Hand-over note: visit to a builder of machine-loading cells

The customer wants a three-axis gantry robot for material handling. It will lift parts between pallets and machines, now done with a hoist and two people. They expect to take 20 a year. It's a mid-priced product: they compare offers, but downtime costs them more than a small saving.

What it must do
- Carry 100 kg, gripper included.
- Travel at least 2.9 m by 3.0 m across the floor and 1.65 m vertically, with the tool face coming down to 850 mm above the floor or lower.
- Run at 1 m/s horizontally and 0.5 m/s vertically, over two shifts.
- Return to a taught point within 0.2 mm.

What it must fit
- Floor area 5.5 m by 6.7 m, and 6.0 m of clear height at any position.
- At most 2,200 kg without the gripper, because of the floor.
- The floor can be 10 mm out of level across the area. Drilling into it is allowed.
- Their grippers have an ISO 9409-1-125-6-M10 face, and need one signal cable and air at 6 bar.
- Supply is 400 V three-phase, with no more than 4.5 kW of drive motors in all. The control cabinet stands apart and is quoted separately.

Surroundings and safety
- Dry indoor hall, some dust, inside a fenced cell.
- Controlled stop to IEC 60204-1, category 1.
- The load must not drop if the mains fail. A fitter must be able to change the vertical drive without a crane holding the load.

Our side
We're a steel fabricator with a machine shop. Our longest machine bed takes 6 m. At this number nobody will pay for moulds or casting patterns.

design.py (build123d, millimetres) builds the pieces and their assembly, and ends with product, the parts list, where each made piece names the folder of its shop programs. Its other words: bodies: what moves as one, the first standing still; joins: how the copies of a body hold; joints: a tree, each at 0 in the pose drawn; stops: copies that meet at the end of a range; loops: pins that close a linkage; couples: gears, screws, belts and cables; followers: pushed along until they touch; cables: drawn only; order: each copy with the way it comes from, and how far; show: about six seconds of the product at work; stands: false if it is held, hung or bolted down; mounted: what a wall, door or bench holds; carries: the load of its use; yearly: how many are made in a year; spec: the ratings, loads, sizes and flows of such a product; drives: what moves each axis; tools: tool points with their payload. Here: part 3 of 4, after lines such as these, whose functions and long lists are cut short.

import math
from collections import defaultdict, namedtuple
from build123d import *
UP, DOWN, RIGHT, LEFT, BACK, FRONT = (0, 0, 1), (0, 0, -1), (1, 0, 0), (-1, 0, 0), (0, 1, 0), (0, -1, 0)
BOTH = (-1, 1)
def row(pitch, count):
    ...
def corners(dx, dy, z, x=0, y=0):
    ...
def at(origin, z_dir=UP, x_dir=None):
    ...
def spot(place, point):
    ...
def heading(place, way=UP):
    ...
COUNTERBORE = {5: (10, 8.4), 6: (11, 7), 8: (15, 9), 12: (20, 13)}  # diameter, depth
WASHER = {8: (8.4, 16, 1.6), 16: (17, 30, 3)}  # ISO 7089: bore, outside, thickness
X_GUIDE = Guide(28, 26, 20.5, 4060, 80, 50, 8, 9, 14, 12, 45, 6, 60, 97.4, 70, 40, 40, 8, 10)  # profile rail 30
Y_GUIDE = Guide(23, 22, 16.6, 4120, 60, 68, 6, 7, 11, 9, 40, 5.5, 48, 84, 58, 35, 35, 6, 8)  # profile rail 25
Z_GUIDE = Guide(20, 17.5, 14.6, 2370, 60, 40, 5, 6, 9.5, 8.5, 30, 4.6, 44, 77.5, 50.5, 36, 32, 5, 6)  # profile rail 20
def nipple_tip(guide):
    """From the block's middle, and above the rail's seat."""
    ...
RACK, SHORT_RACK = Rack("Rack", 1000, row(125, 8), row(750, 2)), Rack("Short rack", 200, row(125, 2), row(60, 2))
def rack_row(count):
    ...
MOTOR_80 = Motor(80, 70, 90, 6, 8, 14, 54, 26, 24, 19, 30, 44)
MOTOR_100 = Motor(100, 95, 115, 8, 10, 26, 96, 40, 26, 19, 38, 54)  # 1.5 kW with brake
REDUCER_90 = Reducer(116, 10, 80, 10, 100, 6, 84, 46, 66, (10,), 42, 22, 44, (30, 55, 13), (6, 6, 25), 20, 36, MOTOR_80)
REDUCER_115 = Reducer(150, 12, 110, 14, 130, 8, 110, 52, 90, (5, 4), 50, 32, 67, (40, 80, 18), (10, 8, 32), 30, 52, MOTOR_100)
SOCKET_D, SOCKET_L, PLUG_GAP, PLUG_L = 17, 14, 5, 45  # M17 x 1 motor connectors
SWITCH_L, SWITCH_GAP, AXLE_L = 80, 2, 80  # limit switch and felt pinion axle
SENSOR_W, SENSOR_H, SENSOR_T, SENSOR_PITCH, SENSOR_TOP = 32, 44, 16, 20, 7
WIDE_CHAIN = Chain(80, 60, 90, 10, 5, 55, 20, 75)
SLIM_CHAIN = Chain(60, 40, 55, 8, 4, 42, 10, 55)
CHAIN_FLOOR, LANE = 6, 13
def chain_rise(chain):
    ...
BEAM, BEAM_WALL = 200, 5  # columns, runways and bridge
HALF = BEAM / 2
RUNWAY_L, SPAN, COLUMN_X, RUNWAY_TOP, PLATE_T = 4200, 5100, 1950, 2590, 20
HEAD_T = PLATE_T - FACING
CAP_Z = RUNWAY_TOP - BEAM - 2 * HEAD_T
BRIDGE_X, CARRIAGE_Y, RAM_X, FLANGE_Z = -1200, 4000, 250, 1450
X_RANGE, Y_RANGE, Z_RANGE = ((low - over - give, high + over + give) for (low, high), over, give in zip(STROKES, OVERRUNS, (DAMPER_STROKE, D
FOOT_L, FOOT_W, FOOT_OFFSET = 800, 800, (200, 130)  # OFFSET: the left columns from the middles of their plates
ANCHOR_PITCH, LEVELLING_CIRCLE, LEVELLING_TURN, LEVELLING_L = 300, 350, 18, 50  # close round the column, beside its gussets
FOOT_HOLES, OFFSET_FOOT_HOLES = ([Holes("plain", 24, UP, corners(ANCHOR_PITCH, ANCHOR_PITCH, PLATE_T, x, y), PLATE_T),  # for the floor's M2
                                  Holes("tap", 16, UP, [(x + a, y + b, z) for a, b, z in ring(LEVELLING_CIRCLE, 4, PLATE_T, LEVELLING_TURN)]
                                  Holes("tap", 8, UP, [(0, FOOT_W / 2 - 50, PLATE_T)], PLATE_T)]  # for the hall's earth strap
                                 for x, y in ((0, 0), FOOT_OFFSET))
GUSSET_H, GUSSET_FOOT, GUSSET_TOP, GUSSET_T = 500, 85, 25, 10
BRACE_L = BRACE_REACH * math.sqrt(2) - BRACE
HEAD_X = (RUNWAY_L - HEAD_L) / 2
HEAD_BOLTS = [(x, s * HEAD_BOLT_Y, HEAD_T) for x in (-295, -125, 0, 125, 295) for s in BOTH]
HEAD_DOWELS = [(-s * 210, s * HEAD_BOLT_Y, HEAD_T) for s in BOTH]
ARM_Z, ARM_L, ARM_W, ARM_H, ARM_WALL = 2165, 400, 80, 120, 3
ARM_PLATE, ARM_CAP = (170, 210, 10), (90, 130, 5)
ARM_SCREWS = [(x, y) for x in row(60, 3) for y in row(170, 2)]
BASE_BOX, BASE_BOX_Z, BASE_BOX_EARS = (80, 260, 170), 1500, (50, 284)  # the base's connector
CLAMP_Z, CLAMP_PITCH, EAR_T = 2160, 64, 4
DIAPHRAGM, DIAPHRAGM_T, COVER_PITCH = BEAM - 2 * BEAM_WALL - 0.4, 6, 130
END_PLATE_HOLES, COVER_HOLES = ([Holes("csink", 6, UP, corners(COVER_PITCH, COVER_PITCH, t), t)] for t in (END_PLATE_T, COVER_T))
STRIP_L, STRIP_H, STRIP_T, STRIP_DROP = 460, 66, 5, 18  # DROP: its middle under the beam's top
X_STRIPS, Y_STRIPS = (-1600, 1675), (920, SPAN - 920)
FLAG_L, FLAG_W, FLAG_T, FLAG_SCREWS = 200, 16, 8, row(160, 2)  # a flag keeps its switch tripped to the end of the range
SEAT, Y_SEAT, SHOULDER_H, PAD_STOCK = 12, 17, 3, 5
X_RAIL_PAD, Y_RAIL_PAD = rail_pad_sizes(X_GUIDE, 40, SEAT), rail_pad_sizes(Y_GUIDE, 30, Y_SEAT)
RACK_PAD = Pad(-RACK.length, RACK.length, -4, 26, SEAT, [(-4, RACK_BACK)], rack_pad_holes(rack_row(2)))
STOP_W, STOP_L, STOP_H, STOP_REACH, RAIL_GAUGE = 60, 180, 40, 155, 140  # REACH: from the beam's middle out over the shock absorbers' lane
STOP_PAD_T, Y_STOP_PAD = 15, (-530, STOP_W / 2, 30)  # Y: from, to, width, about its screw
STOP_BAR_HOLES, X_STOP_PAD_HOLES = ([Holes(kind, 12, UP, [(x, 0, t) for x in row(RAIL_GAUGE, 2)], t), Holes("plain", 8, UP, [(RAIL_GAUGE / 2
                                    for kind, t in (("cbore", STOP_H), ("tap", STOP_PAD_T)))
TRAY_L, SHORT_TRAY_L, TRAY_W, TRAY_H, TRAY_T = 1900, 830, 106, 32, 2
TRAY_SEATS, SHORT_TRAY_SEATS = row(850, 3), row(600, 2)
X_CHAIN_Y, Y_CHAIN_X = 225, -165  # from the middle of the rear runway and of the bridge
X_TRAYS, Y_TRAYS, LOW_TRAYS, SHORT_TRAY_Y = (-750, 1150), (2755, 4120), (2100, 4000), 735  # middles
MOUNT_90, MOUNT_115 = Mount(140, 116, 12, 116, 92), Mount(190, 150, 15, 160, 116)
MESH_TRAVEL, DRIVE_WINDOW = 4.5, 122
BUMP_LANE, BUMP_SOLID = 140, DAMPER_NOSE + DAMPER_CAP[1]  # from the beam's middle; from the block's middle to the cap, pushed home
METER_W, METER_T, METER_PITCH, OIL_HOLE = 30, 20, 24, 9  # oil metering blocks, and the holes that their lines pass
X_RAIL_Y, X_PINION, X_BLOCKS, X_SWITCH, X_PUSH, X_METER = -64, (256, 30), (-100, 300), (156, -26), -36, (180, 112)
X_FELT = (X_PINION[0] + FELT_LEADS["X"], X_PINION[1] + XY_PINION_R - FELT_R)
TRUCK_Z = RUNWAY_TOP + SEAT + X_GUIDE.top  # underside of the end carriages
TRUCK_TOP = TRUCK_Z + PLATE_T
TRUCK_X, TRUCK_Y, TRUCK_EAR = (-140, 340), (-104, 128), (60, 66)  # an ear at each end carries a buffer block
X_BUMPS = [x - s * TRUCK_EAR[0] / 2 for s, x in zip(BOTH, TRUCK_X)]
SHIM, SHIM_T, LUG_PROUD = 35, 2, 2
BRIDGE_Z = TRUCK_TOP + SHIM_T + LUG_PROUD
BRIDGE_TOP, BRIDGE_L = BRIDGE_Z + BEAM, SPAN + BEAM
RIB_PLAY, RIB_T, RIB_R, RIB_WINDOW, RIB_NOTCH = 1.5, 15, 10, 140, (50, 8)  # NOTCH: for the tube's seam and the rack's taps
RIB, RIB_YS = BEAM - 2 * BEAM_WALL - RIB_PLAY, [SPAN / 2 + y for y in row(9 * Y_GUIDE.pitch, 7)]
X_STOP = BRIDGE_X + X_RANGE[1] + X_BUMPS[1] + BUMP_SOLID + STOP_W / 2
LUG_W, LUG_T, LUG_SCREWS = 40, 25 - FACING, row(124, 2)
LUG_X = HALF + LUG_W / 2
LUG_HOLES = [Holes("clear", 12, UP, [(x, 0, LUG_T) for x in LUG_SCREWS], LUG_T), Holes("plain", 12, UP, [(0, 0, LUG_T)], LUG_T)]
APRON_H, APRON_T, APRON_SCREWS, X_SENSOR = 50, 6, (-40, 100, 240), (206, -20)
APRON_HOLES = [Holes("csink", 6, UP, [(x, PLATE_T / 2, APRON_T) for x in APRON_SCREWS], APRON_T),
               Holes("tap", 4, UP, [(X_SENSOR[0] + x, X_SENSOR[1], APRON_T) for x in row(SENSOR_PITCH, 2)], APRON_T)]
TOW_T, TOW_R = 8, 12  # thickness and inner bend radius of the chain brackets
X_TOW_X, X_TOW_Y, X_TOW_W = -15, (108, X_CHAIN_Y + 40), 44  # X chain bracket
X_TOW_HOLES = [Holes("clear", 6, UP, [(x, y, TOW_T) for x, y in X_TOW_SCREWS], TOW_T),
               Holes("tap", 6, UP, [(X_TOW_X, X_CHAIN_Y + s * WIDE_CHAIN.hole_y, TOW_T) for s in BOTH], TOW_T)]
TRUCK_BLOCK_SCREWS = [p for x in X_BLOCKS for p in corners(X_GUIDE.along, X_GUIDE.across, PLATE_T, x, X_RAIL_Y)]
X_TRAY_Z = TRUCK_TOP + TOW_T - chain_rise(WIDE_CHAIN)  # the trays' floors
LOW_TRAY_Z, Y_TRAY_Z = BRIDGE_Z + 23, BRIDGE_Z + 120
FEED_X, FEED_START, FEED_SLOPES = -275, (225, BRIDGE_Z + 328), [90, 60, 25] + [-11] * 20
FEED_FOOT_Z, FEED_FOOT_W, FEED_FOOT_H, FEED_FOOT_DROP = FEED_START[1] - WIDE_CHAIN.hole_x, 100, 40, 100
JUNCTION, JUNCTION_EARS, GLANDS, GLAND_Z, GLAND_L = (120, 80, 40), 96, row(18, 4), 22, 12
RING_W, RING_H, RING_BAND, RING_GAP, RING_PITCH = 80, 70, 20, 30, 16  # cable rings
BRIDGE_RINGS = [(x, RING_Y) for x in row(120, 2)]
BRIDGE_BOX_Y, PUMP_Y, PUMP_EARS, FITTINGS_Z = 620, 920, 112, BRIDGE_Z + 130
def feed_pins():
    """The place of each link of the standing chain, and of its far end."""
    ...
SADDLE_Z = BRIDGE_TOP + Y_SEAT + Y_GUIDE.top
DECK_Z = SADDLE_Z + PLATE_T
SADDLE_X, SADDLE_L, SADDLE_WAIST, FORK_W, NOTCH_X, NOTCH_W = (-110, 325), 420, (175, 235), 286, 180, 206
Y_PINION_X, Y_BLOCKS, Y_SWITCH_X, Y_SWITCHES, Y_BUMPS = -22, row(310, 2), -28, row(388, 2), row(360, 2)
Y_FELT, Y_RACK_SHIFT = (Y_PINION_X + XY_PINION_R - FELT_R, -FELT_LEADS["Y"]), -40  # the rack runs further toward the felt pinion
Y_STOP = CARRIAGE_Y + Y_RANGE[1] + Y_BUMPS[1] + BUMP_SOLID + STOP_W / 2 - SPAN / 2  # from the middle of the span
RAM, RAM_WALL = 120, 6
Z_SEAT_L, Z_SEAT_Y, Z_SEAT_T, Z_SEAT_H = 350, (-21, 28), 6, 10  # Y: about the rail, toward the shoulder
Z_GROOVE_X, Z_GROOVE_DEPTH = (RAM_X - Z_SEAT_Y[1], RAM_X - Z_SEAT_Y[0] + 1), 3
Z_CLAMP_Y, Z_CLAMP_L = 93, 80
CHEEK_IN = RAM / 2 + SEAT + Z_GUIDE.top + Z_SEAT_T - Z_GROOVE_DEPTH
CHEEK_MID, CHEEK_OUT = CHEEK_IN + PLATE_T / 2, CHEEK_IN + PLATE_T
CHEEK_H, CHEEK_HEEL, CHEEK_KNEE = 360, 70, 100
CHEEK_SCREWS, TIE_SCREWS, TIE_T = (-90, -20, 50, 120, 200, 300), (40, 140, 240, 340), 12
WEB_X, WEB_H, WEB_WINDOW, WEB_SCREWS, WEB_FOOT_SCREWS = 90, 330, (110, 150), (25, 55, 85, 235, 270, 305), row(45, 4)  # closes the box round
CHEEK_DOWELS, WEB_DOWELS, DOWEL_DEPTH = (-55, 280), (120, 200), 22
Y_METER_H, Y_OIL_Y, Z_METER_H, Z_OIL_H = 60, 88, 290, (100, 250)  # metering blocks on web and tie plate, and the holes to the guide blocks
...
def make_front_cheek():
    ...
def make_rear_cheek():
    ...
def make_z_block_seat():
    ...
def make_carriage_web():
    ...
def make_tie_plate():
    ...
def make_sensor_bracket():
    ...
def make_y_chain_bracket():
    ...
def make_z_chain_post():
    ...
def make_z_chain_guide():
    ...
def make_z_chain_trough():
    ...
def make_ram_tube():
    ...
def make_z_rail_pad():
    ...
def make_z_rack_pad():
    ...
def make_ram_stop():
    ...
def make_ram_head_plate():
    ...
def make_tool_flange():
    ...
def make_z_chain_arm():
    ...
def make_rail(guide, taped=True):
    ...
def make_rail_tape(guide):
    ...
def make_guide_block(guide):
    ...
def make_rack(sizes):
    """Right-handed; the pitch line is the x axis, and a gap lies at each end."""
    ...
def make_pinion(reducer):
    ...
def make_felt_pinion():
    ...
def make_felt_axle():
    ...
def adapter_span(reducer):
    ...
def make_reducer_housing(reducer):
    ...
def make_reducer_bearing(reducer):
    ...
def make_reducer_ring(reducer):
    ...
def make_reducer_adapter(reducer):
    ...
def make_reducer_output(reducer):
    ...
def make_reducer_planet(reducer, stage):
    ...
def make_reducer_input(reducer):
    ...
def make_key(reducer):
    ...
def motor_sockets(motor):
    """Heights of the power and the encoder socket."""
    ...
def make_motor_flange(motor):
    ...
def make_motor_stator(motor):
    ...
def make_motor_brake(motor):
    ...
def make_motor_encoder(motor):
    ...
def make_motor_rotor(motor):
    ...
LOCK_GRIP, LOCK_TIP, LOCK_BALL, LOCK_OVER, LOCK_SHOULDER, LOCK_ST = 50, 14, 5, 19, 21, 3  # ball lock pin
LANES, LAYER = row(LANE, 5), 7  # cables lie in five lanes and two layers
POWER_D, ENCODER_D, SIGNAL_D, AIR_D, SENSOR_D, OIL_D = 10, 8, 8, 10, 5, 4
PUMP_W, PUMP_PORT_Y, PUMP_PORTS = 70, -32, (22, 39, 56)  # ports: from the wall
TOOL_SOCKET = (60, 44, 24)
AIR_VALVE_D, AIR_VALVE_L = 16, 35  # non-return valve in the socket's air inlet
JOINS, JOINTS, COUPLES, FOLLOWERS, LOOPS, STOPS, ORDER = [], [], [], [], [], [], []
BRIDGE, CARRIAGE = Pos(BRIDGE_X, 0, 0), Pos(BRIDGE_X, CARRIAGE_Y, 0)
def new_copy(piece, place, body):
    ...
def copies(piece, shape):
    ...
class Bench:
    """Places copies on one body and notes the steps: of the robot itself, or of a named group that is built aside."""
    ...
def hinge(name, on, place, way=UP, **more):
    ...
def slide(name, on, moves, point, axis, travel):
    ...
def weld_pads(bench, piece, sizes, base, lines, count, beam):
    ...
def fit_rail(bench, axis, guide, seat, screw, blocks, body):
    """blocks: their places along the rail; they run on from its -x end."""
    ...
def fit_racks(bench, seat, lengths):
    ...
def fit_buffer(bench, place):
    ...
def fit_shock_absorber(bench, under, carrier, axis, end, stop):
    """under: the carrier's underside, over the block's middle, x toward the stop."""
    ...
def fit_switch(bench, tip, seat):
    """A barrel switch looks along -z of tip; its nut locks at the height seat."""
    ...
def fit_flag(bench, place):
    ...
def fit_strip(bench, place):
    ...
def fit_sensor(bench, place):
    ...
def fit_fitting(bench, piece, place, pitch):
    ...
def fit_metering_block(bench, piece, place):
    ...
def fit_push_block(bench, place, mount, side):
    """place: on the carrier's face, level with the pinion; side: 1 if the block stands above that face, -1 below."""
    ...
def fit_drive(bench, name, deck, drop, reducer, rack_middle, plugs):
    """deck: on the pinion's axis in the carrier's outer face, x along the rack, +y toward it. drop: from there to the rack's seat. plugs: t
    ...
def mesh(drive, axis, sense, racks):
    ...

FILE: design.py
def build_column(site, side, y):
    shop, foot = Bench("frame", f"{'rear' if y else 'front'} {'right' if side > 0 else 'left'} column"), Pos(side * COLUMN_X, y, 0)
    piece, (_, levellers, earth), (dx, dy) = ("Foot plate", FOOT_HOLES, (0, 0)) if side > 0 else ("Offset foot plate", OFFSET_FOOT_HOLES, FOOT_OFFSET)
    sole = foot * (at((0, 0, PLATE_T), DOWN, LEFT) if side < 0 and y else Pos()) * Pos(-dx, -dy, 0)  # the rear left plate lies turned over
    levellers, earth = ([(*spot(sole, p)[:2], PLATE_T) for p in holes.points] for holes in (levellers, earth))
    drilled = foot * Rot(0, 0, 180 if side < 0 and not y else 0)
    base = shop.put(piece, sole)
    column = shop.put("Feed column tube" if side < 0 and y else "Column tube", drilled, weld=[base])
    for turn in range(0, 360, 90):
        shop.put("Foot gusset", foot * Rot(0, 0, turn) * at((HALF, GUSSET_T / 2, PLATE_T), FRONT), UP, weld=[base, column])
    root = drilled * at((0, -HALF, ARM_Z), FRONT)
    shop.put("Column nut plate", root * Pos(0, 0, -BEAM_WALL - ARM_PLATE[2]), UP, 300, [column])
    head = at((side * HEAD_X, y, CAP_Z), UP, (side, 0, 0))
    cap = shop.put("Cap plate", head, weld=[column])
    knee = BRACE_L / 2 / math.sqrt(2)
    shop.put("Knee brace", head * at((COLUMN_X - HEAD_X - HALF - knee, 0, -knee), FRONT) * Rot(0, 0, -45), FRONT, 220, [column, cap])
    site.take(shop, (0, 0, 100))
    site.fasten("Levelling screw", Pos(), levellers, lift=LEVELLING_L - PLATE_T)
    site.fasten("Thin nut M16", Pos(), levellers)
    site.fasten("Washer M8", Pos(), earth)
    site.fasten("Earth screw", Pos(), earth, lift=WASHER[8][2])
    return cap, head, root


def fit_side_arm(site, name, root):
    shop = Bench("frame", name)
    arm = shop.put("Side arm tube", root * Pos(0, 0, ARM_PLATE[2]), weld=[shop.put("Side arm plate", root)])
    shop.put("Side arm cap", root * Pos(0, 0, ARM_PLATE[2] + ARM_L), weld=[arm])
    site.take(shop, tuple(100 * v for v in heading(root)))
    site.fasten("Cap screw M10x25", root, [(x, z, ARM_PLATE[2]) for x, z in ARM_SCREWS])


def build_portal(site, y):
    caps, heads, roots = zip(*[build_column(site, side, y) for side in BOTH])
    shop, top = Bench("frame", "rear runway" if y else "front runway"), Pos(0, y, RUNWAY_TOP)
    beam = shop.put("Rear runway tube" if y else "Front runway tube", top)
    ends = [top * at((s * RUNWAY_L / 2, 0, -HALF), (s, 0, 0), (0, s, 0)) for s in BOTH]
    for s, end, head in zip(BOTH, ends, heads):
        shop.put("Beam diaphragm", end * Pos(0, 0, -DIAPHRAGM_T), weld=[beam])
        shop.put("Seat plate", head * Pos(0, 0, HEAD_T), DOWN, weld=[beam])
        shop.put("X stop pad", top * at((s * X_STOP, 0, 0), UP, BACK), weld=[beam])
    weld_pads(shop, "X rail pad", X_RAIL_PAD, top, [X_RAIL_LINE], 2, beam)
    weld_pads(shop, "Rack pad", RACK_PAD, top, [X_RACK_LINE], 2, beam)
    for x in [m + x for m in X_TRAYS for x in TRAY_SEATS if y]:
        shop.put("Runway tray bracket", Pos(x, y + X_CHAIN_Y, X_TRAY_Z - TRAY_T), BACK, weld=[beam])
    site.take(shop, (0, 0, 100))
    for cap, head in zip(caps, heads):
        for s in BOTH:
            joint = [p for p in HEAD_BOLTS if (spot(head, p)[1] - y) * s > 0]
            under_head, under_nut = (DOWN, UP) if y and s < 0 else (UP, DOWN)  # the rear portal's front row has its ends upward
            site.fasten("Washer M16", head, joint, under_head, HEAD_T)
            site.fasten("Head bolt", head, joint, under_head, HEAD_T + WASHER[16][2], 100)
            site.fasten("Washer M16", head, joint, under_nut, HEAD_T, 70)
            site.fasten("Nut M16", head, joint, under_nut, HEAD_T + WASHER[16][2], 70)
        site.dowel("Dowel 12x40", head, HEAD_DOWELS, 20, cap)
    fit_side_arm(site, f"{'rear' if y else 'front'} side arm", roots[0])
    fit_rail(site, "X", X_GUIDE, top * X_RAIL_LINE * Pos(0, 0, SEAT), "Cap screw M8x25", [BRIDGE_X + x for x in X_BLOCKS], "bridge")
    racks = fit_racks(site, top * X_RACK_LINE * Pos(0, 0, SEAT), rack_row(4))
    fit_flag(site, top * Pos(X_FLAGS[bool(y)], X_SWITCH[1], 0))
    for x in () if y else X_STRIPS:
        fit_strip(site, top * at((x, -HALF, -STRIP_DROP), FRONT))
    bars = [fit_stop_bar(site, top * at((s * X_STOP, 0, STOP_PAD_T), UP, BACK)) for s in BOTH]
    for end in ends:
        site.put("Runway end plate", end)
        site.screw("Countersunk screw M6x16", end, END_PLATE_HOLES[0])
    return racks, bars


def fit_stop_bar(bench, place):
    name = bench.put("Stop bar", place)
    bench.screw("Cap screw M12x40", place, STOP_BAR_HOLES[0])
    bench.dowel("Dowel 8x40", place, STOP_BAR_HOLES[1].points, 1 - STOP_PAD_T, name)
    return name

def fit_reducer_plate(bench, under, push=0):
    """under: the carrier's underside, on the pinion's axis."""
    bench.put("Reducer plate", under * Pos(0, 0, -MOUNT_90.thick), DOWN)
    slots = corners(MOUNT_90.along, MOUNT_90.across, PLATE_T)
    bench.fasten("Washer M8", under, slots)
    bench.fasten("Cap screw M8x35", under, slots, lift=WASHER[8][2])
    fit_push_block(bench, under * Pos(push, 0, 0), MOUNT_90, -1)


def build_end_carriage(site, y, racks, bars):
    name = "X rear" if y else "X front"
    shop, under = Bench("bridge", f"{name} end carriage"), Pos(BRIDGE_X, y, TRUCK_Z)
    truck = shop.put("End carriage", under)
    fit_reducer_plate(shop, under * Pos(*X_PINION, 0), X_PUSH)
    drive = fit_drive(shop, name, under * Pos(*X_PINION, PLATE_T), PLATE_T + X_GUIDE.top, REDUCER_90, racks[0][1], 0)
    mesh(drive, "X", 1, racks)
    for s, x, end, stop in zip(BOTH, X_BUMPS, X_RANGE, bars):
        fit_shock_absorber(shop, under * at((x, BUMP_LANE, 0), UP, (s, 0, 0)), truck, "X", end, stop)
    fit_metering_block(shop, "X metering block", under * at((*X_METER, PLATE_T), UP, FRONT))
    fit_switch(shop, BRIDGE * Pos(X_SWITCH[0], y + X_SWITCH[1], RUNWAY_TOP + FLAG_T + SWITCH_GAP), TRUCK_TOP - RUNWAY_TOP - FLAG_T - SWITCH_GAP)
    edge = under * at((0, TRUCK_Y[0], 0), FRONT)
    shop.put("Apron", edge)
    shop.screw("Countersunk screw M6x16", edge, APRON_HOLES[0])
    if not y:
        fit_sensor(shop, edge * Pos(*X_SENSOR, APRON_T))
    site.take(shop, (0, -MESH_TRAVEL, 0), (0, 0, 100))  # lowered beside the rack, then pushed into mesh
    site.fasten("Cap screw M8x20", under, TRUCK_BLOCK_SCREWS, lift=-COUNTERBORE[8][1])
    return truck, drive


BRIDGE_TRAYS = ([("Short cable tray", SHORT_TRAY_Y, LOW_TRAY_Z, SHORT_TRAY_SEATS)] + [("Cable tray", y, LOW_TRAY_Z, TRAY_SEATS) for y in LOW_TRAYS]
                + [("Short cable tray", Y_TRAYS[0], Y_TRAY_Z, SHORT_TRAY_SEATS), ("Cable tray", Y_TRAYS[1], Y_TRAY_Z, TRAY_SEATS)])


def build_bridge(site, trucks):
    shop, top = Bench("bridge", "bridge beam"), Pos(BRIDGE_X, 0, BRIDGE_TOP)
    beam = shop.put("Bridge tube", top)
    ends = [top * at((0, (SPAN + s * BRIDGE_L) / 2, -HALF), (0, s, 0), (-s, 0, 0)) for s in BOTH]
    lugs = [(BRIDGE * at((s * LUG_X, y, BRIDGE_Z - LUG_PROUD), UP, (0, s, 0)), truck) for y, truck in zip((0, SPAN), trucks) for s in BOTH]
    for y in RIB_YS:
        shop.put("Bridge rib", top * at((0, y + RIB_T / 2, BEAM_WALL - BEAM + RIB / 2), FRONT), BACK, BRIDGE_L - y, [beam])
    for end in ends:
        shop.put("Beam diaphragm", end * Pos(0, 0, -DIAPHRAGM_T), weld=[beam])
    for lug, _ in lugs:
        shop.put("Bridge lug", lug, DOWN, weld=[beam])
    weld_pads(shop, "Rack pad", RACK_PAD, top, [Y_RACK_LINE], 2, beam)
    weld_pads(shop, "Y rail pad", Y_RAIL_PAD, top, Y_RAIL_LINES, 2, beam)
    for x, y, _ in corners(RAIL_GAUGE, 2 * Y_STOP, 0):
        shop.put("Y stop pad", top * at((x, SPAN / 2 + y, 0), UP, FRONT if y > 0 else BACK), weld=[beam])
    for _, middle, z, seats in BRIDGE_TRAYS:
        for y in seats:
            shop.put("Bridge tray bracket", BRIDGE * at((Y_CHAIN_X, middle + y, z - TRAY_T), UP, BACK), LEFT, weld=[beam])
    shop.put("Feed chain foot", BRIDGE * at((FEED_X, FEED_START[0] - WIDE_CHAIN.height / 2, FEED_FOOT_Z), FRONT), LEFT, weld=[beam])
    shop.put("Feed chain bracket", BRIDGE * feed_pins()[-1] * at((WIDE_CHAIN.hole_x, 0, WIDE_CHAIN.height / 2), DOWN), LEFT, weld=[beam])
    for lug, _ in lugs:
        for x in LUG_SCREWS:
            site.put("Shim pack", lug * Pos(x, 0, -SHIM_T))
    site.take(shop, (0, 0, 300))
    for lug, truck in lugs:
        site.screw("Cap screw M12x40", lug, LUG_HOLES[0])
        site.dowel("Dowel 12x40", lug, LUG_HOLES[1].points, 0, truck)
    for line in Y_RAIL_LINES:
        blocks = [spot(line.inverse(), (0, CARRIAGE_Y + y, 0))[0] for y in Y_BLOCKS]
        fit_rail(site, "Y", Y_GUIDE, top * line * Pos(0, 0, Y_SEAT), "Cap screw M6x25", blocks, "carriage")
    racks = fit_racks(site, top * Y_RACK_LINE * Pos(0, 0, SEAT), rack_row(4))
    for flag, strip, end in zip(Y_FLAGS, Y_STRIPS, ends):
        fit_flag(site, top * at((Y_SWITCH_X, flag, 0), UP, BACK))
        fit_strip(site, top * at((HALF, strip, -STRIP_DROP), RIGHT))
        site.put("Bridge cover", end)
        site.screw("Countersunk screw M6x16", end, COVER_HOLES[0])
    return racks, [fit_stop_bar(site, top * Pos(0, SPAN / 2 + s * Y_STOP, STOP_PAD_T)) for s in BOTH]


FRONT_CHEEK, REAR_CHEEK = (CARRIAGE * at((0, y, DECK_Z), FRONT) for y in (-CHEEK_IN, CHEEK_OUT))
RAM_FOOT = CARRIAGE * Pos(RAM_X, 0, FLANGE_Z)
Z_ARM = RAM_FOOT * Pos(RAM / 2, 0, Z_TOW_Z)


def build_carriage(site, racks, bars):
    shop, under = Bench("carriage", "saddle"), CARRIAGE * Pos(0, 0, SADDLE_Z)
    saddle = shop.put("Saddle", under)
    shop.put("Rear cheek", REAR_CHEEK, UP)
    z_mount = CARRIAGE * at((Z_PINION[0], CHEEK_OUT, DECK_Z + Z_PINION[1]), BACK, UP)
    shop.fasten("Cap screw M8x25", under, [p for p in SADDLE_CHEEK_SCREWS if p[1] > 0], DOWN, -COUNTERBORE[8][1])
    fit_push_block(shop, z_mount, MOUNT_115, 1)
    web = shop.put("Carriage web", CARRIAGE * at((WEB_X - PLATE_T / 2, 0, DECK_Z), RIGHT), FRONT)
    shop.screw("Cap screw M8x25", REAR_CHEEK, REAR_CHEEK_HOLES[1])
    shop.fasten("Cap screw M8x25", under, SADDLE_WEB_SCREWS, DOWN, -COUNTERBORE[8][1])
    shop.put("Front cheek", FRONT_CHEEK, UP)
    shop.screw("Cap screw M8x25", FRONT_CHEEK, FRONT_CHEEK_HOLES[1])
    shop.fasten("Cap screw M8x25", under, [p for p in SADDLE_CHEEK_SCREWS if p[1] < 0], DOWN, -COUNTERBORE[8][1])
    shop.dowel("Dowel 8x40", under * at((0, 0, PLATE_T), DOWN), SADDLE_DOWELS, 0, saddle)  # the box is squared and pinned on the bench
    for s in BOTH:
        shop.dowel("Dowel 8x40", CARRIAGE * at((WEB_X, s * CHEEK_OUT, DECK_Z), (0, s, 0), UP), [(h, 0, 0) for h in WEB_DOWELS], 0, web)
    fit_metering_block(shop, "Metering block", CARRIAGE * at((WEB_X - PLATE_T / 2, 0, DECK_Z + Y_METER_H), LEFT))
    angle = under * at((ANGLE_X, 0, 0), DOWN, BACK)
    shop.put("Sensor bracket", angle)
    shop.fasten("Cap screw M6x16", angle, SENSOR_BRACKET_HOLES[0].points, lift=ANGLE_T)
    fit_sensor(shop, under * at((ANGLE_X, 0, -ANGLE_HOLE), LEFT, FRONT))
    y_mount = under * at((Y_PINION_X, 0, 0), UP, FRONT)
    fit_reducer_plate(shop, y_mount)
    y_drive = fit_drive(shop, "Y", y_mount * Pos(0, 0, PLATE_T), DECK_Z - BRIDGE_TOP - SEAT, REDUCER_90, racks[0][1], 180)
    mesh(y_drive, "Y", -1, racks)
    for s, bump, switch, end, stop in zip(BOTH, Y_BUMPS, Y_SWITCHES, Y_RANGE, bars):
        fit_shock_absorber(shop, under * at((BUMP_LANE, bump, 0), UP, (0, s, 0)), saddle, "Y", end, stop)
        fit_switch(shop, CARRIAGE * Pos(Y_SWITCH_X, switch, BRIDGE_TOP + FLAG_T + SWITCH_GAP), DECK_Z - BRIDGE_TOP - FLAG_T - SWITCH_GAP)
    site.take(shop, (-MESH_TRAVEL, 0, 0), (0, 0, 100))
    site.fasten("Cap screw M6x20", under, SADDLE_BLOCK_SCREWS, lift=-COUNTERBORE[6][1])
    site.put("Z reducer plate", z_mount)
    slots = corners(MOUNT_115.along, MOUNT_115.across, MOUNT_115.thick)
    site.fasten("Washer M8", z_mount, slots)
    site.fasten("Cap screw M8x30", z_mount, slots, lift=WASHER[8][2])
    return y_drive, fit_drive(site, "Z", z_mount, CHEEK_OUT - RAM / 2 - SEAT, REDUCER_115, RAM_FOOT * Z_RACK_LINE, 180)


def build_ram(site, drive):
    shop = Bench("ram", "ram")
    beam = shop.put("Ram tube", RAM_FOOT)
    shop.put("Tool flange", RAM_FOOT, DOWN, weld=[beam])
    head = shop.put("Ram head plate", RAM_FOOT * Pos(0, 0, RAM_TOP), weld=[beam])
    for piece, line in zip(("Z rail pad", "Z rack pad"), Z_RAIL_LINES):
        shop.put(piece, RAM_FOOT * line, weld=[beam])
    shop.put("Z chain arm", Z_ARM, RIGHT, weld=[beam])
    shop.put("Eye bolt", RAM_FOOT * Pos(0, 0, RAM_TOP + RAM_CAP_T))
    feet = []
    for seat in (RAM_FOOT * line * Pos(0, 0, SEAT) for line in Z_RAIL_LINES):
        fit_rail(shop, "Z", Z_GUIDE, seat * Pos(Z_RAIL_MID, 0, 0), "Cap screw M5x20", [DECK_Z + h - FLANGE_Z - Z_RAIL_MID for h in Z_BLOCKS], "carriage")
        feet.append(shop.put("Ram stop", seat * Pos(Z_STOP_AT, 0, 0)))
        shop.screw("Cap screw M8x60", seat * Pos(Z_STOP_AT, 0, 0), Z_STOP_HOLES[0])
    mesh(drive, "Z", -1, fit_racks(shop, RAM_FOOT * Z_RACK_LINE * Pos(0, 0, SEAT), Z_RACKS))
    for y, z in Z_FLAGS:
        fit_flag(shop, RAM_FOOT * at((RAM / 2, y, z), RIGHT, UP))
    site.take(shop, (300, 0, 0))
    for s in BOTH:
        site.put("Z block seat", CARRIAGE * at((RAM_X, s * (CHEEK_IN + Z_GROOVE_DEPTH), DECK_Z + Z_SEAT_L / 2), (0, -s, 0), (0, 0, s)), UP, CHEEK_H + 10)
    site.screw("Cap screw M5x20", REAR_CHEEK, REAR_CHEEK_HOLES[0])
    site.screw("Cap screw M5x20", FRONT_CHEEK, FRONT_CHEEK_HOLES[0])
    tie = CARRIAGE * at((SADDLE_X[1], 0, DECK_Z), RIGHT)
    site.put("Tie plate", tie)
    site.screw("Cap screw M8x25", tie, TIE_HOLES[0])
    site.screw("Nut M10", tie, TIE_HOLES[3])
    site.fasten("Clamp screw", tie, TIE_HOLES[3].points, lift=RAM_X + Z_GUIDE.block_w / 2 + Z_CLAMP_L - POST_X, travel=Z_CLAMP_L)
    fit_metering_block(site, "Metering block", tie * Pos(0, Z_METER_H, TIE_T))
    for s, y, foot in zip(BOTH, Z_SWITCHES, feet):
        upper = fit_buffer(site, CARRIAGE * Pos(RAM_X, s * CHEEK_MID, DECK_Z + CHEEK_H))
        lower = fit_buffer(site, CARRIAGE * at((RAM_X, s * CHEEK_MID, SADDLE_Z), DOWN))
        STOPS.extend({"joint": "Z", "at": end, "between": pair} for end, pair in zip(Z_RANGE, ([head, upper], [foot, lower])))
        tip = RAM_X + RAM / 2 + FLAG_T + SWITCH_GAP
        fit_switch(site, CARRIAGE * at((tip, y, DECK_Z + Z_SWITCH_H), RIGHT), POST_X - tip)


# ---------------------------------------------------------------- cable chains
# base: at the fixed pin, x along the lying run, z toward the moving run. end: the moving pin along x, as drawn.
Run = namedtuple("Run", "axis kind chain links base end travel fixed moving")
X_FIXED = X_TRAYS[0] + TRAY_SEATS[-1] + WIDE_CHAIN.hole_x
Y_FIXED = Y_TRAYS[0] + SHORT_TRAY_SEATS[-1] + WIDE_CHAIN.hole_x
Z_FIXED = DECK_Z + POST_AT + SLIM_CHAIN.hole_x
X_RUN = Run("X", "Chain", WIDE_CHAIN, 31, at((X_FIXED, SPAN + X_CHAIN_Y, X_TRAY_Z + WIDE_CHAIN.height / 2)),
            BRIDGE_X + X_TOW_X + WIDE_CHAIN.hole_x - X_FIXED, X_RANGE, "frame", "bridge")
Y_RUN = Run("Y", "Chain", WIDE_CHAIN, 33, BRIDGE * at((Y_CHAIN_X, Y_FIXED, Y_TRAY_Z + WIDE_CHAIN.height / 2), UP, BACK),
            CARRIAGE_Y + CHEEK_OUT + Y_TOW_HOLE + WIDE_CHAIN.hole_x - Y_FIXED, Y_RANGE, "bridge", "carriage")
Z_RUN = Run("Z", "Z chain", SLIM_CHAIN, 42, CARRIAGE * at((POST_X + POST_L + SLIM_CHAIN.height / 2, 0, Z_FIXED), RIGHT, UP),
            FLANGE_Z + Z_TOW_Z + Z_TOW_HOLE + SLIM_CHAIN.hole_x - Z_FIXED, Z_RANGE, "carriage", "ram")


def lying_links(run, move):
    return round(((run.end + move) / run.chain.pitch + run.links - run.chain.hinges) / 2)


def link_slopes(run, move=0):
    """Each link's angle: some lie flat, the next ones bend to their stops, and the rest run straight to the moving end."""
    pitch, bent, lying = run.chain.pitch, run.chain.hinges, lying_links(run, move)
    straight, chord = run.links - lying - bent, pitch / math.sin(math.pi / 2 / bent)
    dx, dz = run.end + move - lying * pitch, chain_rise(run.chain)
    gap = math.hypot(dx, dz)
    lean = math.atan2(dz, dx) - math.acos((gap ** 2 + chord ** 2 - (straight * pitch) ** 2) / (2 * gap * chord))
    back = math.atan2(dz - chord * math.sin(lean), dx - chord * math.cos(lean)) % math.tau
    return [0] * lying + [math.degrees(lean) + a for a in row(180 / bent, bent)] + [math.degrees(back)] * straight


def hinge_angles(run, move=0):
    """The angle at each hinge that bends somewhere in the axis's travel."""
    slopes = [0] + link_slopes(run, move)
    return {i: slopes[i + 1] - slopes[i] for i in range(lying_links(run, run.travel[0]), lying_links(run, run.travel[1]) + run.chain.hinges + 1)}


def lay_chain(kind, chain, links, ends, screws):
    """links, ends: (place, body). Each link snaps onto the pins of the one before it. Gives the middles, for the cables."""
    parts = [(f"{kind} pin end", *ends[0]), *[(f"{kind} link", *link) for link in links], (f"{kind} eye end", *ends[1])]
    before = None
    for piece, place, body in parts:
        name = new_copy(piece, place, body)
        ORDER.append({"put": [name], "in_place": "opened"})
        if before and before[1] == body:
            JOINS.append([name, before[0], "linked"])
        before = name, body
    for way, (place, body), screw in zip(BOTH, ends, screws):
        floor = [(way * chain.hole_x, s * chain.hole_y, way * (chain.height / 2 - CHAIN_FLOOR)) for s in BOTH]
        Bench(body).fasten(screw, place, floor, (0, 0, -way), travel=90)
    return [(place * Pos(chain.pitch / 2, 0, 0), body) for place, body in links]


def fit_rolling_chain(run):
    pin, body, links, angles = run.base, run.fixed, [], hinge_angles(run)
    for i, slope in enumerate(link_slopes(run)):
        place = Location(pin.position, run.base.orientation) * Rot(0, -slope, 0)
        if i in angles:
            hinge(f"{run.axis} chain {i}", body, place, FRONT, limp=True, range=[round(stop - angles[i], 5) + 0.0 for stop in (0, 180 / run.chain.hinges)])
            body = f"{run.axis} chain {i}"
        links.append((place, body))
        pin = place * Pos(run.chain.pitch, 0, 0)
    LOOPS.append({"between": [body, run.moving], "at": tuple(pin.position), "axis": heading(pin, FRONT)})
    towed = run.base * Pos(run.end, 0, chain_rise(run.chain)) * Rot(0, 180, 0)
    return lay_chain(run.kind, run.chain, links, [(run.base, run.fixed), (towed, run.moving)], ["Button screw M6x16", "Button screw M6x12"])


def fit_feed_chain():
    # Both ends are fast to the bridge: it only leads the cables up to the rolling Y chain
    pins = [(BRIDGE * pin, "bridge") for pin in feed_pins()]
    return lay_chain("Chain", WIDE_CHAIN, pins[:-1], [pins[0], pins[-1]], ["Button screw M6x16"] * 2)


def fit_tray(bench, piece, place, seats, way):
    """seats: those that no chain end's screws hold."""
    bench.put(piece, place, way, 130)
    bench.fasten("Button screw M6x12", place, [(x, s * WIDE_CHAIN.hole_y, TRAY_T) for x in seats for s in BOTH])


def fit_services():
    frame, bridge, carriage, ram = (Bench(body) for body in ("frame", "bridge", "carriage", "ram"))
    for piece, z, ears in (("Base connector", BASE_BOX_Z, corners(*BASE_BOX_EARS, EAR_T)), ("Cable clamp", CLAMP_Z, [(x, 0, EAR_T) for x in row(CLAMP_PITCH, 2)])):
        frame.put(piece, place := at((-COLUMN_X, SPAN + HALF, z), BACK, LEFT))
        frame.fasten("Button screw M5x10", place, ears)
    for x, seats in zip(X_TRAYS, (TRAY_SEATS[:-1], TRAY_SEATS)):
        fit_tray(frame, "Cable tray", Pos(x, SPAN + X_CHAIN_Y, X_TRAY_Z - TRAY_T), seats, BACK)
    for piece, y, z, seats in BRIDGE_TRAYS:
        fit_tray(bridge, piece, BRIDGE * at((Y_CHAIN_X, y, z - TRAY_T), UP, BACK), seats[:1] if y == Y_TRAYS[0] else seats, LEFT)
    fit_fitting(bridge, "Junction box", BRIDGE * at((-HALF, BRIDGE_BOX_Y, FITTINGS_Z), LEFT, FRONT), JUNCTION_EARS)
    for x, y in BRIDGE_RINGS:
        fit_fitting(bridge, "Cable ring", BRIDGE * at((x, y, BRIDGE_Z), DOWN), RING_PITCH)
    bridge.put("Oil pump", place := BRIDGE * at((-HALF, PUMP_Y, FITTINGS_Z), LEFT, FRONT))
    bridge.fasten("Button screw M5x10", place, [(x, 0, EAR_T) for x in row(PUMP_EARS, 2)])
    bridge.put("X chain bracket", place := Pos(BRIDGE_X, SPAN, TRUCK_TOP))
    bridge.screw("Cap screw M6x16", place, X_TOW_HOLES[0])
    fit_fitting(carriage, "Junction box", FRONT_CHEEK * Pos(*CARRIAGE_BOX, PLATE_T), JUNCTION_EARS)
    fit_fitting(carriage, "Cable ring", FRONT_CHEEK * Pos(*CARRIAGE_RING, PLATE_T), RING_PITCH)
    carriage.put("Y chain bracket", place := CARRIAGE * Pos(0, CHEEK_OUT, DECK_Z), LEFT, 120)
    carriage.fasten("Cap screw M6x16", place, Y_TOW_HOLES[0].points, BACK, TOW_T)
    ram.put("Tool socket", Z_ARM * at((TOOL_SOCKET_X, 0, 0), DOWN))
    ram.fasten("Cap screw M6x30", Z_ARM, Z_TOW_HOLES[1].points, DOWN, TOOL_SOCKET[2])
    holder = carriage.put("Z chain post", post := CARRIAGE * Pos(POST_X, 0, DECK_Z + POST_AT), RIGHT)
    carriage.fasten("Cap screw M6x70", post, POST_HOLES[0].points, RIGHT, travel=80)
    shop, guide = Bench("carriage", "Z chain guide"), post * at((0, 0, POST_Z[0]), DOWN)
    shop.put("Z chain trough", post * at((TROUGH_X, 0, POST_Z[0] + TROUGH_L / 2), LEFT, UP), UP, weld=[shop.put("Z chain guide", guide)])
    carriage.take(shop, (0, 0, -20), (100, 0, 0))
    carriage.screw("Cap screw M6x16", guide, GUIDE_HOLES[0])
    pin, *_ = carriage.unit([(f"Lock {part}", post * at(LOCK_PARK, BACK), None) for part in ("pin", "handle", "button")], BACK, LOCK_GRIP + LOCK_TIP + 5)
    JOINS.append([pin, holder, "snap"])
    return fit_rolling_chain(X_RUN), fit_feed_chain(), fit_rolling_chain(Y_RUN), fit_rolling_chain(Z_RUN)


def build_robot():
    slide("X", "frame", "bridge", (BRIDGE_X + X_BLOCKS[0], X_RAIL_Y, TRUCK_Z - X_GUIDE.top / 2), RIGHT, X_RANGE)
    slide("Y", "bridge", "carriage", (BRIDGE_X, CARRIAGE_Y, SADDLE_Z - Y_GUIDE.top / 2), BACK, Y_RANGE)
    slide("Z", "carriage", "ram", (BRIDGE_X + RAM_X, CARRIAGE_Y, DECK_Z + CHEEK_H / 2), UP, Z_RANGE)
    portals = [build_portal(Bench("frame"), y) for y in (0, SPAN)]
    trucks, x_drives = zip(*[build_end_carriage(Bench("bridge"), y, *portal) for y, portal in zip((0, SPAN), portals)])
    y_drive, z_drive = build_carriage(Bench("carriage"), *build_bridge(Bench("bridge"), trucks))
    build_ram(Bench("carriage"), z_drive)
    return [drive["by"] for drive in (x_drives[0], y_drive, z_drive)]


# ---------------------------------------------------------------- cables and hoses
def route(body, base, d, *points, radius=5):
    """Straight runs between the points; the bends' radius is in diameters."""
    points = [Vector(spot(base, p)) for p in points]
    legs = [b - a for a, b in zip(points, points[1:])]
    through = [(points[0], legs[0])]
    for i, (a, b) in enumerate(zip(legs, legs[1:])):
        room = min(a.length * (0.49 if i else 0.97), b.length * (0.49 if i < len(legs) - 2 else 0.97))
        cut = min(radius * d * max(math.tan(math.radians(a.get_angle(b)) / 2), 0.3), room)
        through += [(points[i + 1] - a.normalized() * cut, a), (points[i + 1] + b.normalized() * cut, b)]
    return [[body, tuple(p), tuple(way.normalized())] for p, way in through + [(points[-1], legs[-1])]]


def inside(links, across, up):
    return [[body, spot(place, (0, across, up)), heading(place, RIGHT)] for place, body in links]

def lay_cables(x_chain, feed_chain, y_chain, z_chain):
    cables = []
    lying, middle = 16, WIDE_CHAIN.height / 2  # the bundle's middle over a tray's floor: free, and in a chain
    low, x_level, y_level = LOW_TRAY_Z + lying, TRUCK_TOP + TOW_T + middle, DECK_Z + Y_TOW_H + middle
    x_mouth, y_mouth = X_TOW_X, CHEEK_OUT + Y_TOW_HOLE
    feed_y, feed_end = FEED_START[0], feed_pins()[-1]

    def cable(d, finish, *parts):
        cables.append({"d": d, "finish": finish, "through": [point for part in parts for point in part]})

    def on_bridge(d, *points):
        return route("bridge", BRIDGE, d, *points)

    def on_carriage(d, *points, **bends):
        return route("carriage", CARRIAGE, d, *points, **bends)

    def from_base(d, v, w):
        """Up the column, along the tray and through the X chain, in lane v and layer w."""
        x, y = -COLUMN_X + w, SPAN + X_CHAIN_Y + v
        return route("frame", Pos(), d, (x, y, BASE_BOX_Z + BASE_BOX[1] / 2 - 12), (x, y, X_TRAY_Z + lying - w), (X_FIXED - 250, y, X_TRAY_Z + lying - w),
                     (X_FIXED - 120, y, X_TRAY_Z + middle - w), (X_FIXED - 40, y, X_TRAY_Z + middle - w)) + inside(x_chain, v, -w)

    def into_tray(v, w):
        y, x = SPAN + X_CHAIN_Y + v, Y_CHAIN_X - v
        return (x_mouth, y, x_level + w), (x, y, low + w)

    def out_of_tray(v, w):
        return (Y_CHAIN_X - v, feed_y + w, low + w), (FEED_X - v, feed_y + w, FEED_FOOT_Z - 40), (FEED_X - v, feed_y + w, FEED_FOOT_Z)

    def to_carriage(v, w):
        mouth, clear = (spot(feed_end, (x, -v, w)) for x in (WIDE_CHAIN.hole_x, WIDE_CHAIN.end_l + 40))
        x, y, z = Y_CHAIN_X - v, Y_TRAYS[0] - SHORT_TRAY_L / 2, Y_TRAY_Z - w
        across = on_bridge(POWER_D, mouth, clear, (x, y - 40, z + lying), (x, Y_FIXED - 250, z + lying), (x, Y_FIXED - 120, z + middle), (x, Y_FIXED - 40, z + middle))
        return inside(feed_chain, -v, w) + across + inside(y_chain, v, -w)

    plug_80, plug_100 = (m.frame / 2 + PLUG_GAP + PLUG_L for m in (MOTOR_80, MOTOR_100))
    mx, my = X_PINION
    for d, finish, w, near, far in zip((POWER_D, ENCODER_D), ("#3a3c40 plastic", "#2f4a3c plastic"), (-LAYER, LAYER), motor_sockets(MOTOR_80), motor_sockets(MOTOR_100)):
        z = TRUCK_Z + adapter_span(REDUCER_90)[1] + near
        v = LANES[0]  # rear X motor
        y = SPAN + X_CHAIN_Y + v
        cable(d, finish, from_base(d, v, w), on_bridge(d, (x_mouth, y, x_level + w), (-85 + w, y, x_level + w), (-85 + w, y + 14 + 2 * w, z), (mx, y + 14 + 2 * w, z), (mx, SPAN + my + plug_80, z)))
        v = LANES[1]  # front X motor, under the bridge
        x, dip = Y_CHAIN_X - v, BRIDGE_Z - 38 + w
        cable(d, finish, from_base(d, v, w), on_bridge(d, *into_tray(v, w), (x, 190 - w, low + w), (x, 190 - w, dip), (mx, 190 + w, dip), (mx, 190 + w, z), (mx, my + plug_80, z)))
        v = LANES[2]  # Y motor
        x, z = Y_CHAIN_X - v, SADDLE_Z + adapter_span(REDUCER_90)[1] + near
        cable(d, finish, from_base(d, v, w), on_bridge(d, *into_tray(v, w), *out_of_tray(v, w)), to_carriage(v, w),
              on_carriage(d, (x, y_mouth, y_level + w), (x, 115, y_level + w), (x, 0, z), (Y_PINION_X - plug_80, 0, z)))
        v = LANES[3]  # Z motor and brake
        x, y, z = Y_CHAIN_X - v, CHEEK_OUT + MOUNT_115.thick + adapter_span(REDUCER_115)[1] + far, DECK_Z + Z_PINION[1]
        cable(d, finish, from_base(d, v, w), on_bridge(d, *into_tray(v, w), *out_of_tray(v, w)), to_carriage(v, w),
              on_carriage(d, (x, y_mouth, y_level + w), (x, 70 + w, y_level + w), (x, 70 + w, y_level + 110 - w), (x, y, y_level + 110 - w), (0, y, z), (Z_PINION[0] - plug_100, y, z)))

    # Signals: base, bridge box, carriage box, tool
    v, w, grey = LANES[4], LAYER, "grey plastic"
    x, wall, nose = Y_CHAIN_X - v, -HALF - GLAND_Z, JUNCTION[0] / 2 + GLAND_L
    fore, aft = ([(wall, BRIDGE_BOX_Y + s * nose, FITTINGS_Z + g) for g in GLANDS] for s in BOTH)
    face = -CHEEK_OUT - GLAND_Z
    left, right = ([(CARRIAGE_BOX[0] + s * nose, face, DECK_Z + CARRIAGE_BOX[1] + g) for g in GLANDS] for s in BOTH)
    cable(SIGNAL_D, grey, from_base(SIGNAL_D, v, w), on_bridge(SIGNAL_D, *into_tray(v, w), (x, 920, low + w), (x, 810, aft[3][2]), (wall, 750, aft[3][2]), aft[3]))
    cable(SIGNAL_D, grey, on_bridge(SIGNAL_D, fore[3], (wall, 500, fore[3][2]), (x, 430, fore[3][2]), (x, 320, low + w), *out_of_tray(v, w)), to_carriage(v, w),
          on_carriage(SIGNAL_D, (x, y_mouth, y_level + w), (x, face, left[1][2]), left[1]))
    leg, socket_z = POST_X + POST_L + SLIM_CHAIN.height / 2, FLANGE_Z + Z_TOW_Z - TOOL_SOCKET[2] / 2

    def to_tool(d, y, valve=0):
        hanging = leg + chain_rise(SLIM_CHAIN)
        return inside(z_chain, -y, 0) + route("ram", CARRIAGE, d, (hanging, y, socket_z + 50), (hanging, y, socket_z), (RAM_X + RAM / 2 + TOOL_SOCKET_X + TOOL_SOCKET[0] / 2 + GLAND_L + valve, y, socket_z), radius=3.5)

    y = SLIM_CHAIN.hole_y
    cable(SIGNAL_D, grey, on_carriage(SIGNAL_D, right[1], (370, face, right[1][2]), (370, face, SADDLE_Z - 10), (leg, -y, SADDLE_Z - 10), (leg, -y, Z_FIXED - 30)), to_tool(SIGNAL_D, -y))
    cable(AIR_D, "blue plastic", from_base(AIR_D, v, -w), on_bridge(AIR_D, *into_tray(v, -w), *out_of_tray(v, -w)), to_carriage(v, -w),
          on_carriage(AIR_D, (x, y_mouth, y_level - w), (x, -180, y_level - w), (450, -180, y_level - w), (450, -180, SADDLE_Z - 30), (leg, y, SADDLE_Z - 30), (leg, y, Z_FIXED - 30)), to_tool(AIR_D, y, AIR_VALVE_L))

    # Sensors and the pump
    d, (sx, sy), stem = SENSOR_D, X_SWITCH, FLAG_T + SWITCH_GAP + SWITCH_L
    over, dip = BRIDGE_Z + 60, BRIDGE_Z - 16
    eye = TRUCK_Y[0] - APRON_T - SENSOR_T / 2
    cable(d, grey, on_bridge(d, (X_SENSOR[0], eye, TRUCK_Z + X_SENSOR[1] + SENSOR_TOP), (X_SENSOR[0], eye, BRIDGE_Z + 40), (135, -70, BRIDGE_Z + 40), (135, 190, BRIDGE_Z + 40),
                             (135, 190, dip), (wall, 190, dip), (wall, 190, fore[0][2]), fore[0]))
    cable(d, grey, on_bridge(d, (sx, sy, RUNWAY_TOP + stem), (sx, sy, over), (120, 178, over), (120, 178, dip), (wall, 178, dip), (wall, 178, fore[1][2]), fore[1]))
    cable(d, grey, on_bridge(d, (sx, SPAN + sy, RUNWAY_TOP + stem), (sx, SPAN + sy, over), (135, SPAN + 120, over), (wall, SPAN + 120, over), (wall, SPAN - 150, over),
                             (wall, SPAN - 300, low - w), (wall, 760, low - w), (wall, 730, aft[0][2]), aft[0]))
    pump = PUMP_W / 2 + GLAND_L
    cable(d, grey, on_bridge(d, (wall, PUMP_Y - pump, aft[1][2]), aft[1]))
    (near, far), x = Y_SWITCHES, Y_SWITCH_X
    cable(d, grey, on_carriage(d, (x, near, BRIDGE_TOP + stem), (x, near, DECK_Z + 60), (x, face, left[0][2]), left[0]))
    cable(d, grey, on_carriage(d, (x, far, BRIDGE_TOP + stem), (x, far, DECK_Z + 255), (x, face, DECK_Z + 255), (x, face, left[3][2]), left[3]))
    eye, z = ANGLE_X - SENSOR_T / 2, SADDLE_Z - 40
    cable(d, grey, on_carriage(d, (eye, -SENSOR_W / 2, z), (eye, -45, z), (178, -45, z), (178, -172, z), (232, -172, z), (232, face, right[0][2]), right[0]))
    tail, z = RAM_X + RAM / 2 + stem, DECK_Z + Z_SWITCH_H
    cable(d, grey, on_carriage(d, (tail, Z_SWITCHES[0], z), (tail + 28, Z_SWITCHES[0], z), (tail + 28, face, right[2][2]), right[2]))
    cable(d, grey, on_carriage(d, (tail, Z_SWITCHES[1], z), (tail + 28, Z_SWITCHES[1], z), (tail + 28, Z_SWITCHES[1], z + 55), (365, Z_SWITCHES[1], z + 55), (365, face, z + 55), (365, face, right[3][2]), right[3]))

    # Oil: a line from the pump to each metering block, and from these to every guide block and felt pinion
    d, oil, z = OIL_D, "white plastic", FITTINGS_Z + PUMP_PORT_Y
    inner, outer, third = (-HALF - port for port in PUMP_PORTS)
    nose, ports = METER_W / 2 + GLAND_L, row(METER_PITCH / 2, 3)
    (a, b, inlet), y, level = (X_METER[0] + port for port in ports), X_METER[1] + nose, TRUCK_TOP + METER_T / 2
    cable(d, oil, on_bridge(d, (inner, PUMP_Y - pump, z), (inner, 850, z), (-130, 810, low + w), (-130, 200, low + w), (-130, 200, dip), (150, 200, dip), (inlet, 200, level), (inlet, y, level)))
    cable(d, oil, on_bridge(d, (outer, PUMP_Y + pump, z), (outer, 1000, z), (outer, 1060, low - w), (outer, SPAN - 300, low - w), (outer, SPAN - 150, over), (outer, SPAN + 130, over),
                            (inlet, SPAN + y + 20, over), (inlet, SPAN + y + 20, level), (inlet, SPAN + y, level)))
    (tip, height), top = nipple_tip(X_GUIDE), RUNWAY_TOP + SEAT + AXLE_L
    under = RUNWAY_TOP + SEAT + height
    for truck in (BRIDGE, BRIDGE * Pos(0, SPAN, 0)):
        for points in ([(a, y, level), (a, y + 20, level), (a, y + 20, under), (110, 110, under), (110, X_RAIL_Y, under), (X_BLOCKS[0] + tip, X_RAIL_Y, under)],
                       [(b, y, level), (b, y + 20, level), (b, y + 20, under), (125, 100, under), (125, X_RAIL_Y - 16, under), (205, X_RAIL_Y - 16, under - 5),
                        (232, X_RAIL_Y, under), (X_BLOCKS[1] - tip, X_RAIL_Y, under)],
                       [(b, y - 2 * nose, level), (b, y - 2 * nose - 18, level), (b, y - 2 * nose - 18, top + 25), (*X_FELT, top + 25), (*X_FELT, top)]):
            cable(d, oil, route("bridge", truck, d, *points))

    x, (low_port, mid_port, top_port) = Y_METER_X, (DECK_Z + Y_METER_H + port for port in ports)
    cable(d, oil, on_bridge(d, (outer, PUMP_Y - pump, z), (outer, 840, z), (outer, 800, low - w), *out_of_tray(LANES[0], -w)), to_carriage(LANES[0], -w),
          on_carriage(d, (outer, y_mouth, y_level - w), (outer, 70, y_level - w), (x, 70, top_port), (x, nose, top_port)))
    cable(d, oil, on_carriage(d, (x, -nose, top_port), (x, Y_FELT[1], top_port), (*Y_FELT, top_port), (*Y_FELT, BRIDGE_TOP + SEAT + AXLE_L)))
    tip, height = nipple_tip(Y_GUIDE)
    under = BRIDGE_TOP + Y_SEAT + height
    for s, middle_y in zip(BOTH, Y_BLOCKS):
        y, end = s * Y_OIL_Y, middle_y - s * tip
        cable(d, oil, on_carriage(d, (x, s * nose, low_port), (x, y, low_port), (x, y, under), (x, end, under), radius=3.5))
        cable(d, oil, on_carriage(d, (x, s * nose, mid_port), (x, y, mid_port), (-x, y, mid_port), (-x, y, under), (-x, end, under), radius=3.5))

    x, y, (low_port, mid_port, top_port) = POST_X + METER_T / 2, -CHEEK_OUT - 12, (DECK_Z + Z_METER_H + port for port in ports)
    cable(d, oil, on_bridge(d, (third, PUMP_Y - pump, z), (third, 820, z), (outer, 770, low + w), *out_of_tray(LANES[0], w)), to_carriage(LANES[0], w),
          on_carriage(d, (outer, y_mouth, y_level + w), (outer, y, y_level + w), (-60, y, y_level + w), (80, y, top_port), (x, y, top_port), (x, -nose, top_port)))
    y, z = RAM / 2 + SEAT + AXLE_L, DECK_Z + Z_FELT[1]
    cable(d, oil, on_carriage(d, (x, nose, top_port), (x, y + 28, top_port), (Z_FELT[0], y + 28, z), (Z_FELT[0], y, z)))
    for s in BOTH:
        for t, port, hole, middle_h in zip(BOTH, (low_port, mid_port), Z_OIL_H, Z_BLOCKS):
            y, z = s * Z_OIL_Y, DECK_Z + hole
            cable(d, oil, on_carriage(d, (x, s * nose, port), (x + 6, s * (84 + 12 * t), port), (x + 8, y, z), (RAM_X, y, z), (RAM_X, y, DECK_Z + middle_h - t * nipple_tip(Z_GUIDE)[0]), radius=4))
    return cables


def show(*moves, frame=0.08):
    """moves: ((X, Y, Z), seconds). Each starts and ends softly, and the chains roll along link by link."""
    steps, start = [], (0, 0, 0)
    for goal, seconds in moves:
        count = round(seconds / frame)
        for t in (k / count for k in range(1, count + 1)):
            pose = {axis: a + (b - a) * t * t * (3 - 2 * t) for axis, a, b in zip("XYZ", start, goal)}
            for run in (X_RUN, Y_RUN, Z_RUN):
                drawn = hinge_angles(run)
                pose |= {f"{run.axis} chain {i}": round(angle - drawn[i], 5) for i, angle in hinge_angles(run, pose[run.axis]).items()}
            steps.append({"move": pose, "seconds": frame, "steady": True})
        start = goal
    return steps


X_FRONT_MOTOR, Y_MOTOR, Z_MOTOR = build_robot()
CABLES = lay_cables(*fit_services())

if __name__ == "__main__":
    assembly = Compound(children=[
        *copies("Foot plate", make_foot_plate()),  # Foot plate
        *copies("Offset foot plate", make_offset_foot_plate()),  # Offset foot plate
        *copies("Column tube", make_column_tube()),  # Column tube
        *copies("Feed column tube", make_feed_column_tube()),  # Feed column tube
        *copies("Foot gusset", make_foot_gusset()),  # Foot gusset
        *copies("Knee brace", make_knee_brace()),  # Knee brace
        *copies("Cap plate", make_cap_plate()),  # Cap plate
        *copies("Seat plate", make_seat_plate()),  # Seat plate
        *copies("Column nut plate", make_column_nut_plate()),  # Column nut plate
        *copies("Side arm plate", make_side_arm_plate()),  # Side arm plate
        *copies("Side arm tube", make_side_arm_tube()),  # Side arm tube
        *copies("Side arm cap", make_side_arm_cap()),  # Side arm cap
        *copies("Front runway tube", make_front_runway_tube()),  # Front runway tube
        *copies("Rear runway tube", make_rear_runway_tube()),  # Rear runway tube
        *copies("Beam diaphragm", make_beam_diaphragm()),  # Beam diaphragm
        *copies("Runway tray bracket", make_runway_tray_bracket()),  # Runway tray bracket
        *copies("Bridge tube", make_bridge_tube()),  # Bridge tube
        *copies("Bridge rib", make_bridge_rib()),  # Bridge rib
        *copies("Bridge lug", make_bridge_lug()),  # Bridge lug
        *copies("Bridge tray bracket", make_bridge_tray_bracket()),  # Bridge tray bracket
        *copies("Feed chain foot", make_feed_chain_foot()),  # Feed chain foot
        *copies("Feed chain bracket", make_feed_chain_bracket()),  # Feed chain bracket
        *copies("Ram tube", make_ram_tube()),  # Ram tube
        *copies("Ram head plate", make_ram_head_plate()),  # Ram head plate
        *copies("Tool flange", make_tool_flange()),  # Tool flange
        *copies("Z chain arm", make_z_chain_arm()),  # Z chain arm
        *copies("X rail pad", make_x_rail_pad()),  # X rail pad
        *copies("Y rail pad", make_y_rail_pad()),  # Y rail pad
        *copies("Z rail pad", make_z_rail_pad()),  # Z rail pad
        *copies("Z rack pad", make_z_rack_pad()),  # Z rack pad
        *copies("Rack pad", make_rack_pad()),  # Rack pad
        *copies("X stop pad", make_x_stop_pad()),  # X stop pad
        *copies("Y stop pad", make_y_stop_pad()),  # Y stop pad
        *copies("Stop bar", make_stop_bar()),  # Stop bar
        *copies("Runway end plate", make_runway_end_plate()),  # Runway end plate
        *copies("Limit flag", make_limit_flag()),  # Limit flag
        *copies("Buffer block", make_buffer_block()),  # Buffer block
        *copies("Push block", make_push_block()),  # Push block
        *copies("Reducer plate", make_reducer_plate()),  # Reducer plate
        *copies("Z reducer plate", make_z_reducer_plate()),  # Z reducer plate
        *copies("Pinion retainer", make_pinion_retainer()),  # Pinion retainer
        *copies("Ram stop", make_ram_stop()),  # Ram stop
        *copies("Felt holder", make_felt_holder()),  # Felt holder
        *copies("Z block seat", make_z_block_seat()),  # Z block seat
        *copies("End carriage", make_end_carriage()),  # End carriage
        *copies("Apron", make_apron()),  # Apron
        *copies("Bridge cover", make_bridge_cover()),  # Bridge cover
        *copies("X chain bracket", make_x_chain_bracket()),  # X chain bracket
        *copies("Y chain bracket", make_y_chain_bracket()),  # Y chain bracket
        *copies("Sensor bracket", make_sensor_bracket()),  # Sensor bracket
        *copies("Z chain guide", make_z_chain_guide()),  # Z chain guide
        *copies("Z chain trough", make_z_chain_trough()),  # Z chain trough
        *copies("Saddle", make_saddle()),  # Saddle
        *copies("Front cheek", make_front_cheek()),  # Front cheek
        *copies("Rear cheek", make_rear_cheek()),  # Rear cheek
        *copies("Carriage web", make_carriage_web()),  # Carriage web
        *copies("Tie plate", make_tie_plate()),  # Tie plate
        *copies("Z chain post", make_z_chain_post()),  # Z chain post
        *copies("Cable tray", make_cable_tray()),  # Cable tray
        *copies("Short cable tray", make_short_cable_tray()),  # Short cable tray
        *copies("Reference strip", make_reference_strip()),  # Reference strip
        *copies("X rail", make_rail(X_GUIDE)),  # X rail
        *copies("X rail tape", make_rail_tape(X_GUIDE)),  # X rail tape
        *copies("X guide block", make_guide_block(X_GUIDE)),  # X guide block
        *copies("Y rail", make_rail(Y_GUIDE)),  # Y rail
        *copies("Y rail tape", make_rail_tape(Y_GUIDE)),  # Y rail tape
        *copies("Y guide block", make_guide_block(Y_GUIDE)),  # Y guide block
        *copies("Z rail", make_rail(Z_GUIDE, taped=False)),  # Z rail
        *copies("Z guide block", make_guide_block(Z_GUIDE)),  # Z guide block
        *copies("Rack", make_rack(RACK)),  # Rack
        *copies("Short rack", make_rack(SHORT_RACK)),  # Short rack
        *copies("Felt pinion", make_felt_pinion()),  # Felt pinion
        *copies("Felt pinion axle", make_felt_axle()),  # Felt pinion axle
        *copies("XY pinion", make_pinion(REDUCER_90)),  # XY pinion
        *copies("XY key", make_key(REDUCER_90)),  # XY key
        *copies("XY reducer housing", make_reducer_housing(REDUCER_90)),  # XY reducer housing
        *copies("XY reducer bearing", make_reducer_bearing(REDUCER_90)),  # XY reducer bearing
        *copies("XY reducer ring", make_reducer_ring(REDUCER_90)),  # XY reducer ring
        *copies("XY reducer adapter", make_reducer_adapter(REDUCER_90)),  # XY reducer adapter
        *copies("XY reducer output", make_reducer_output(REDUCER_90)),  # XY reducer output
        *copies("XY reducer input", make_reducer_input(REDUCER_90)),  # XY reducer input
        *copies("XY reducer planet", make_reducer_planet(REDUCER_90, 0)),  # XY reducer planet
        *copies("XY servo motor flange", make_motor_flange(MOTOR_80)),  # XY servo motor flange
        *copies("XY servo motor stator", make_motor_stator(MOTOR_80)),  # XY servo motor stator
        *copies("XY servo motor rotor", make_motor_rotor(MOTOR_80)),  # XY servo motor rotor
        *copies("XY servo motor encoder", make_motor_encoder(MOTOR_80)),  # XY servo motor encoder
        *copies("XY servo motor brake", make_motor_brake(MOTOR_80)),  # XY servo motor brake
        *copies("Z pinion", make_pinion(REDUCER_115)),  # Z pinion
        *copies("Z key", make_key(REDUCER_115)),  # Z key
        *copies("Z reducer housing", make_reducer_housing(REDUCER_115)),  # Z reducer housing
        *copies("Z reducer bearing", make_reducer_bearing(REDUCER_115)),  # Z reducer bearing
        *copies("Z reducer ring", make_reducer_ring(REDUCER_115)),  # Z reducer ring
        *copies("Z reducer adapter", make_reducer_adapter(REDUCER_115)),  # Z reducer adapter
        *copies("Z reducer output", make_reducer_output(REDUCER_115)),  # Z reducer output
        *copies("Z reducer input", make_reducer_input(REDUCER_115)),  # Z reducer input
        *copies("Z reducer planet", make_reducer_planet(REDUCER_115, 0)),  # Z reducer planet
        *copies("Z reducer first planet", make_reducer_planet(REDUCER_115, 1)),  # Z reducer first planet
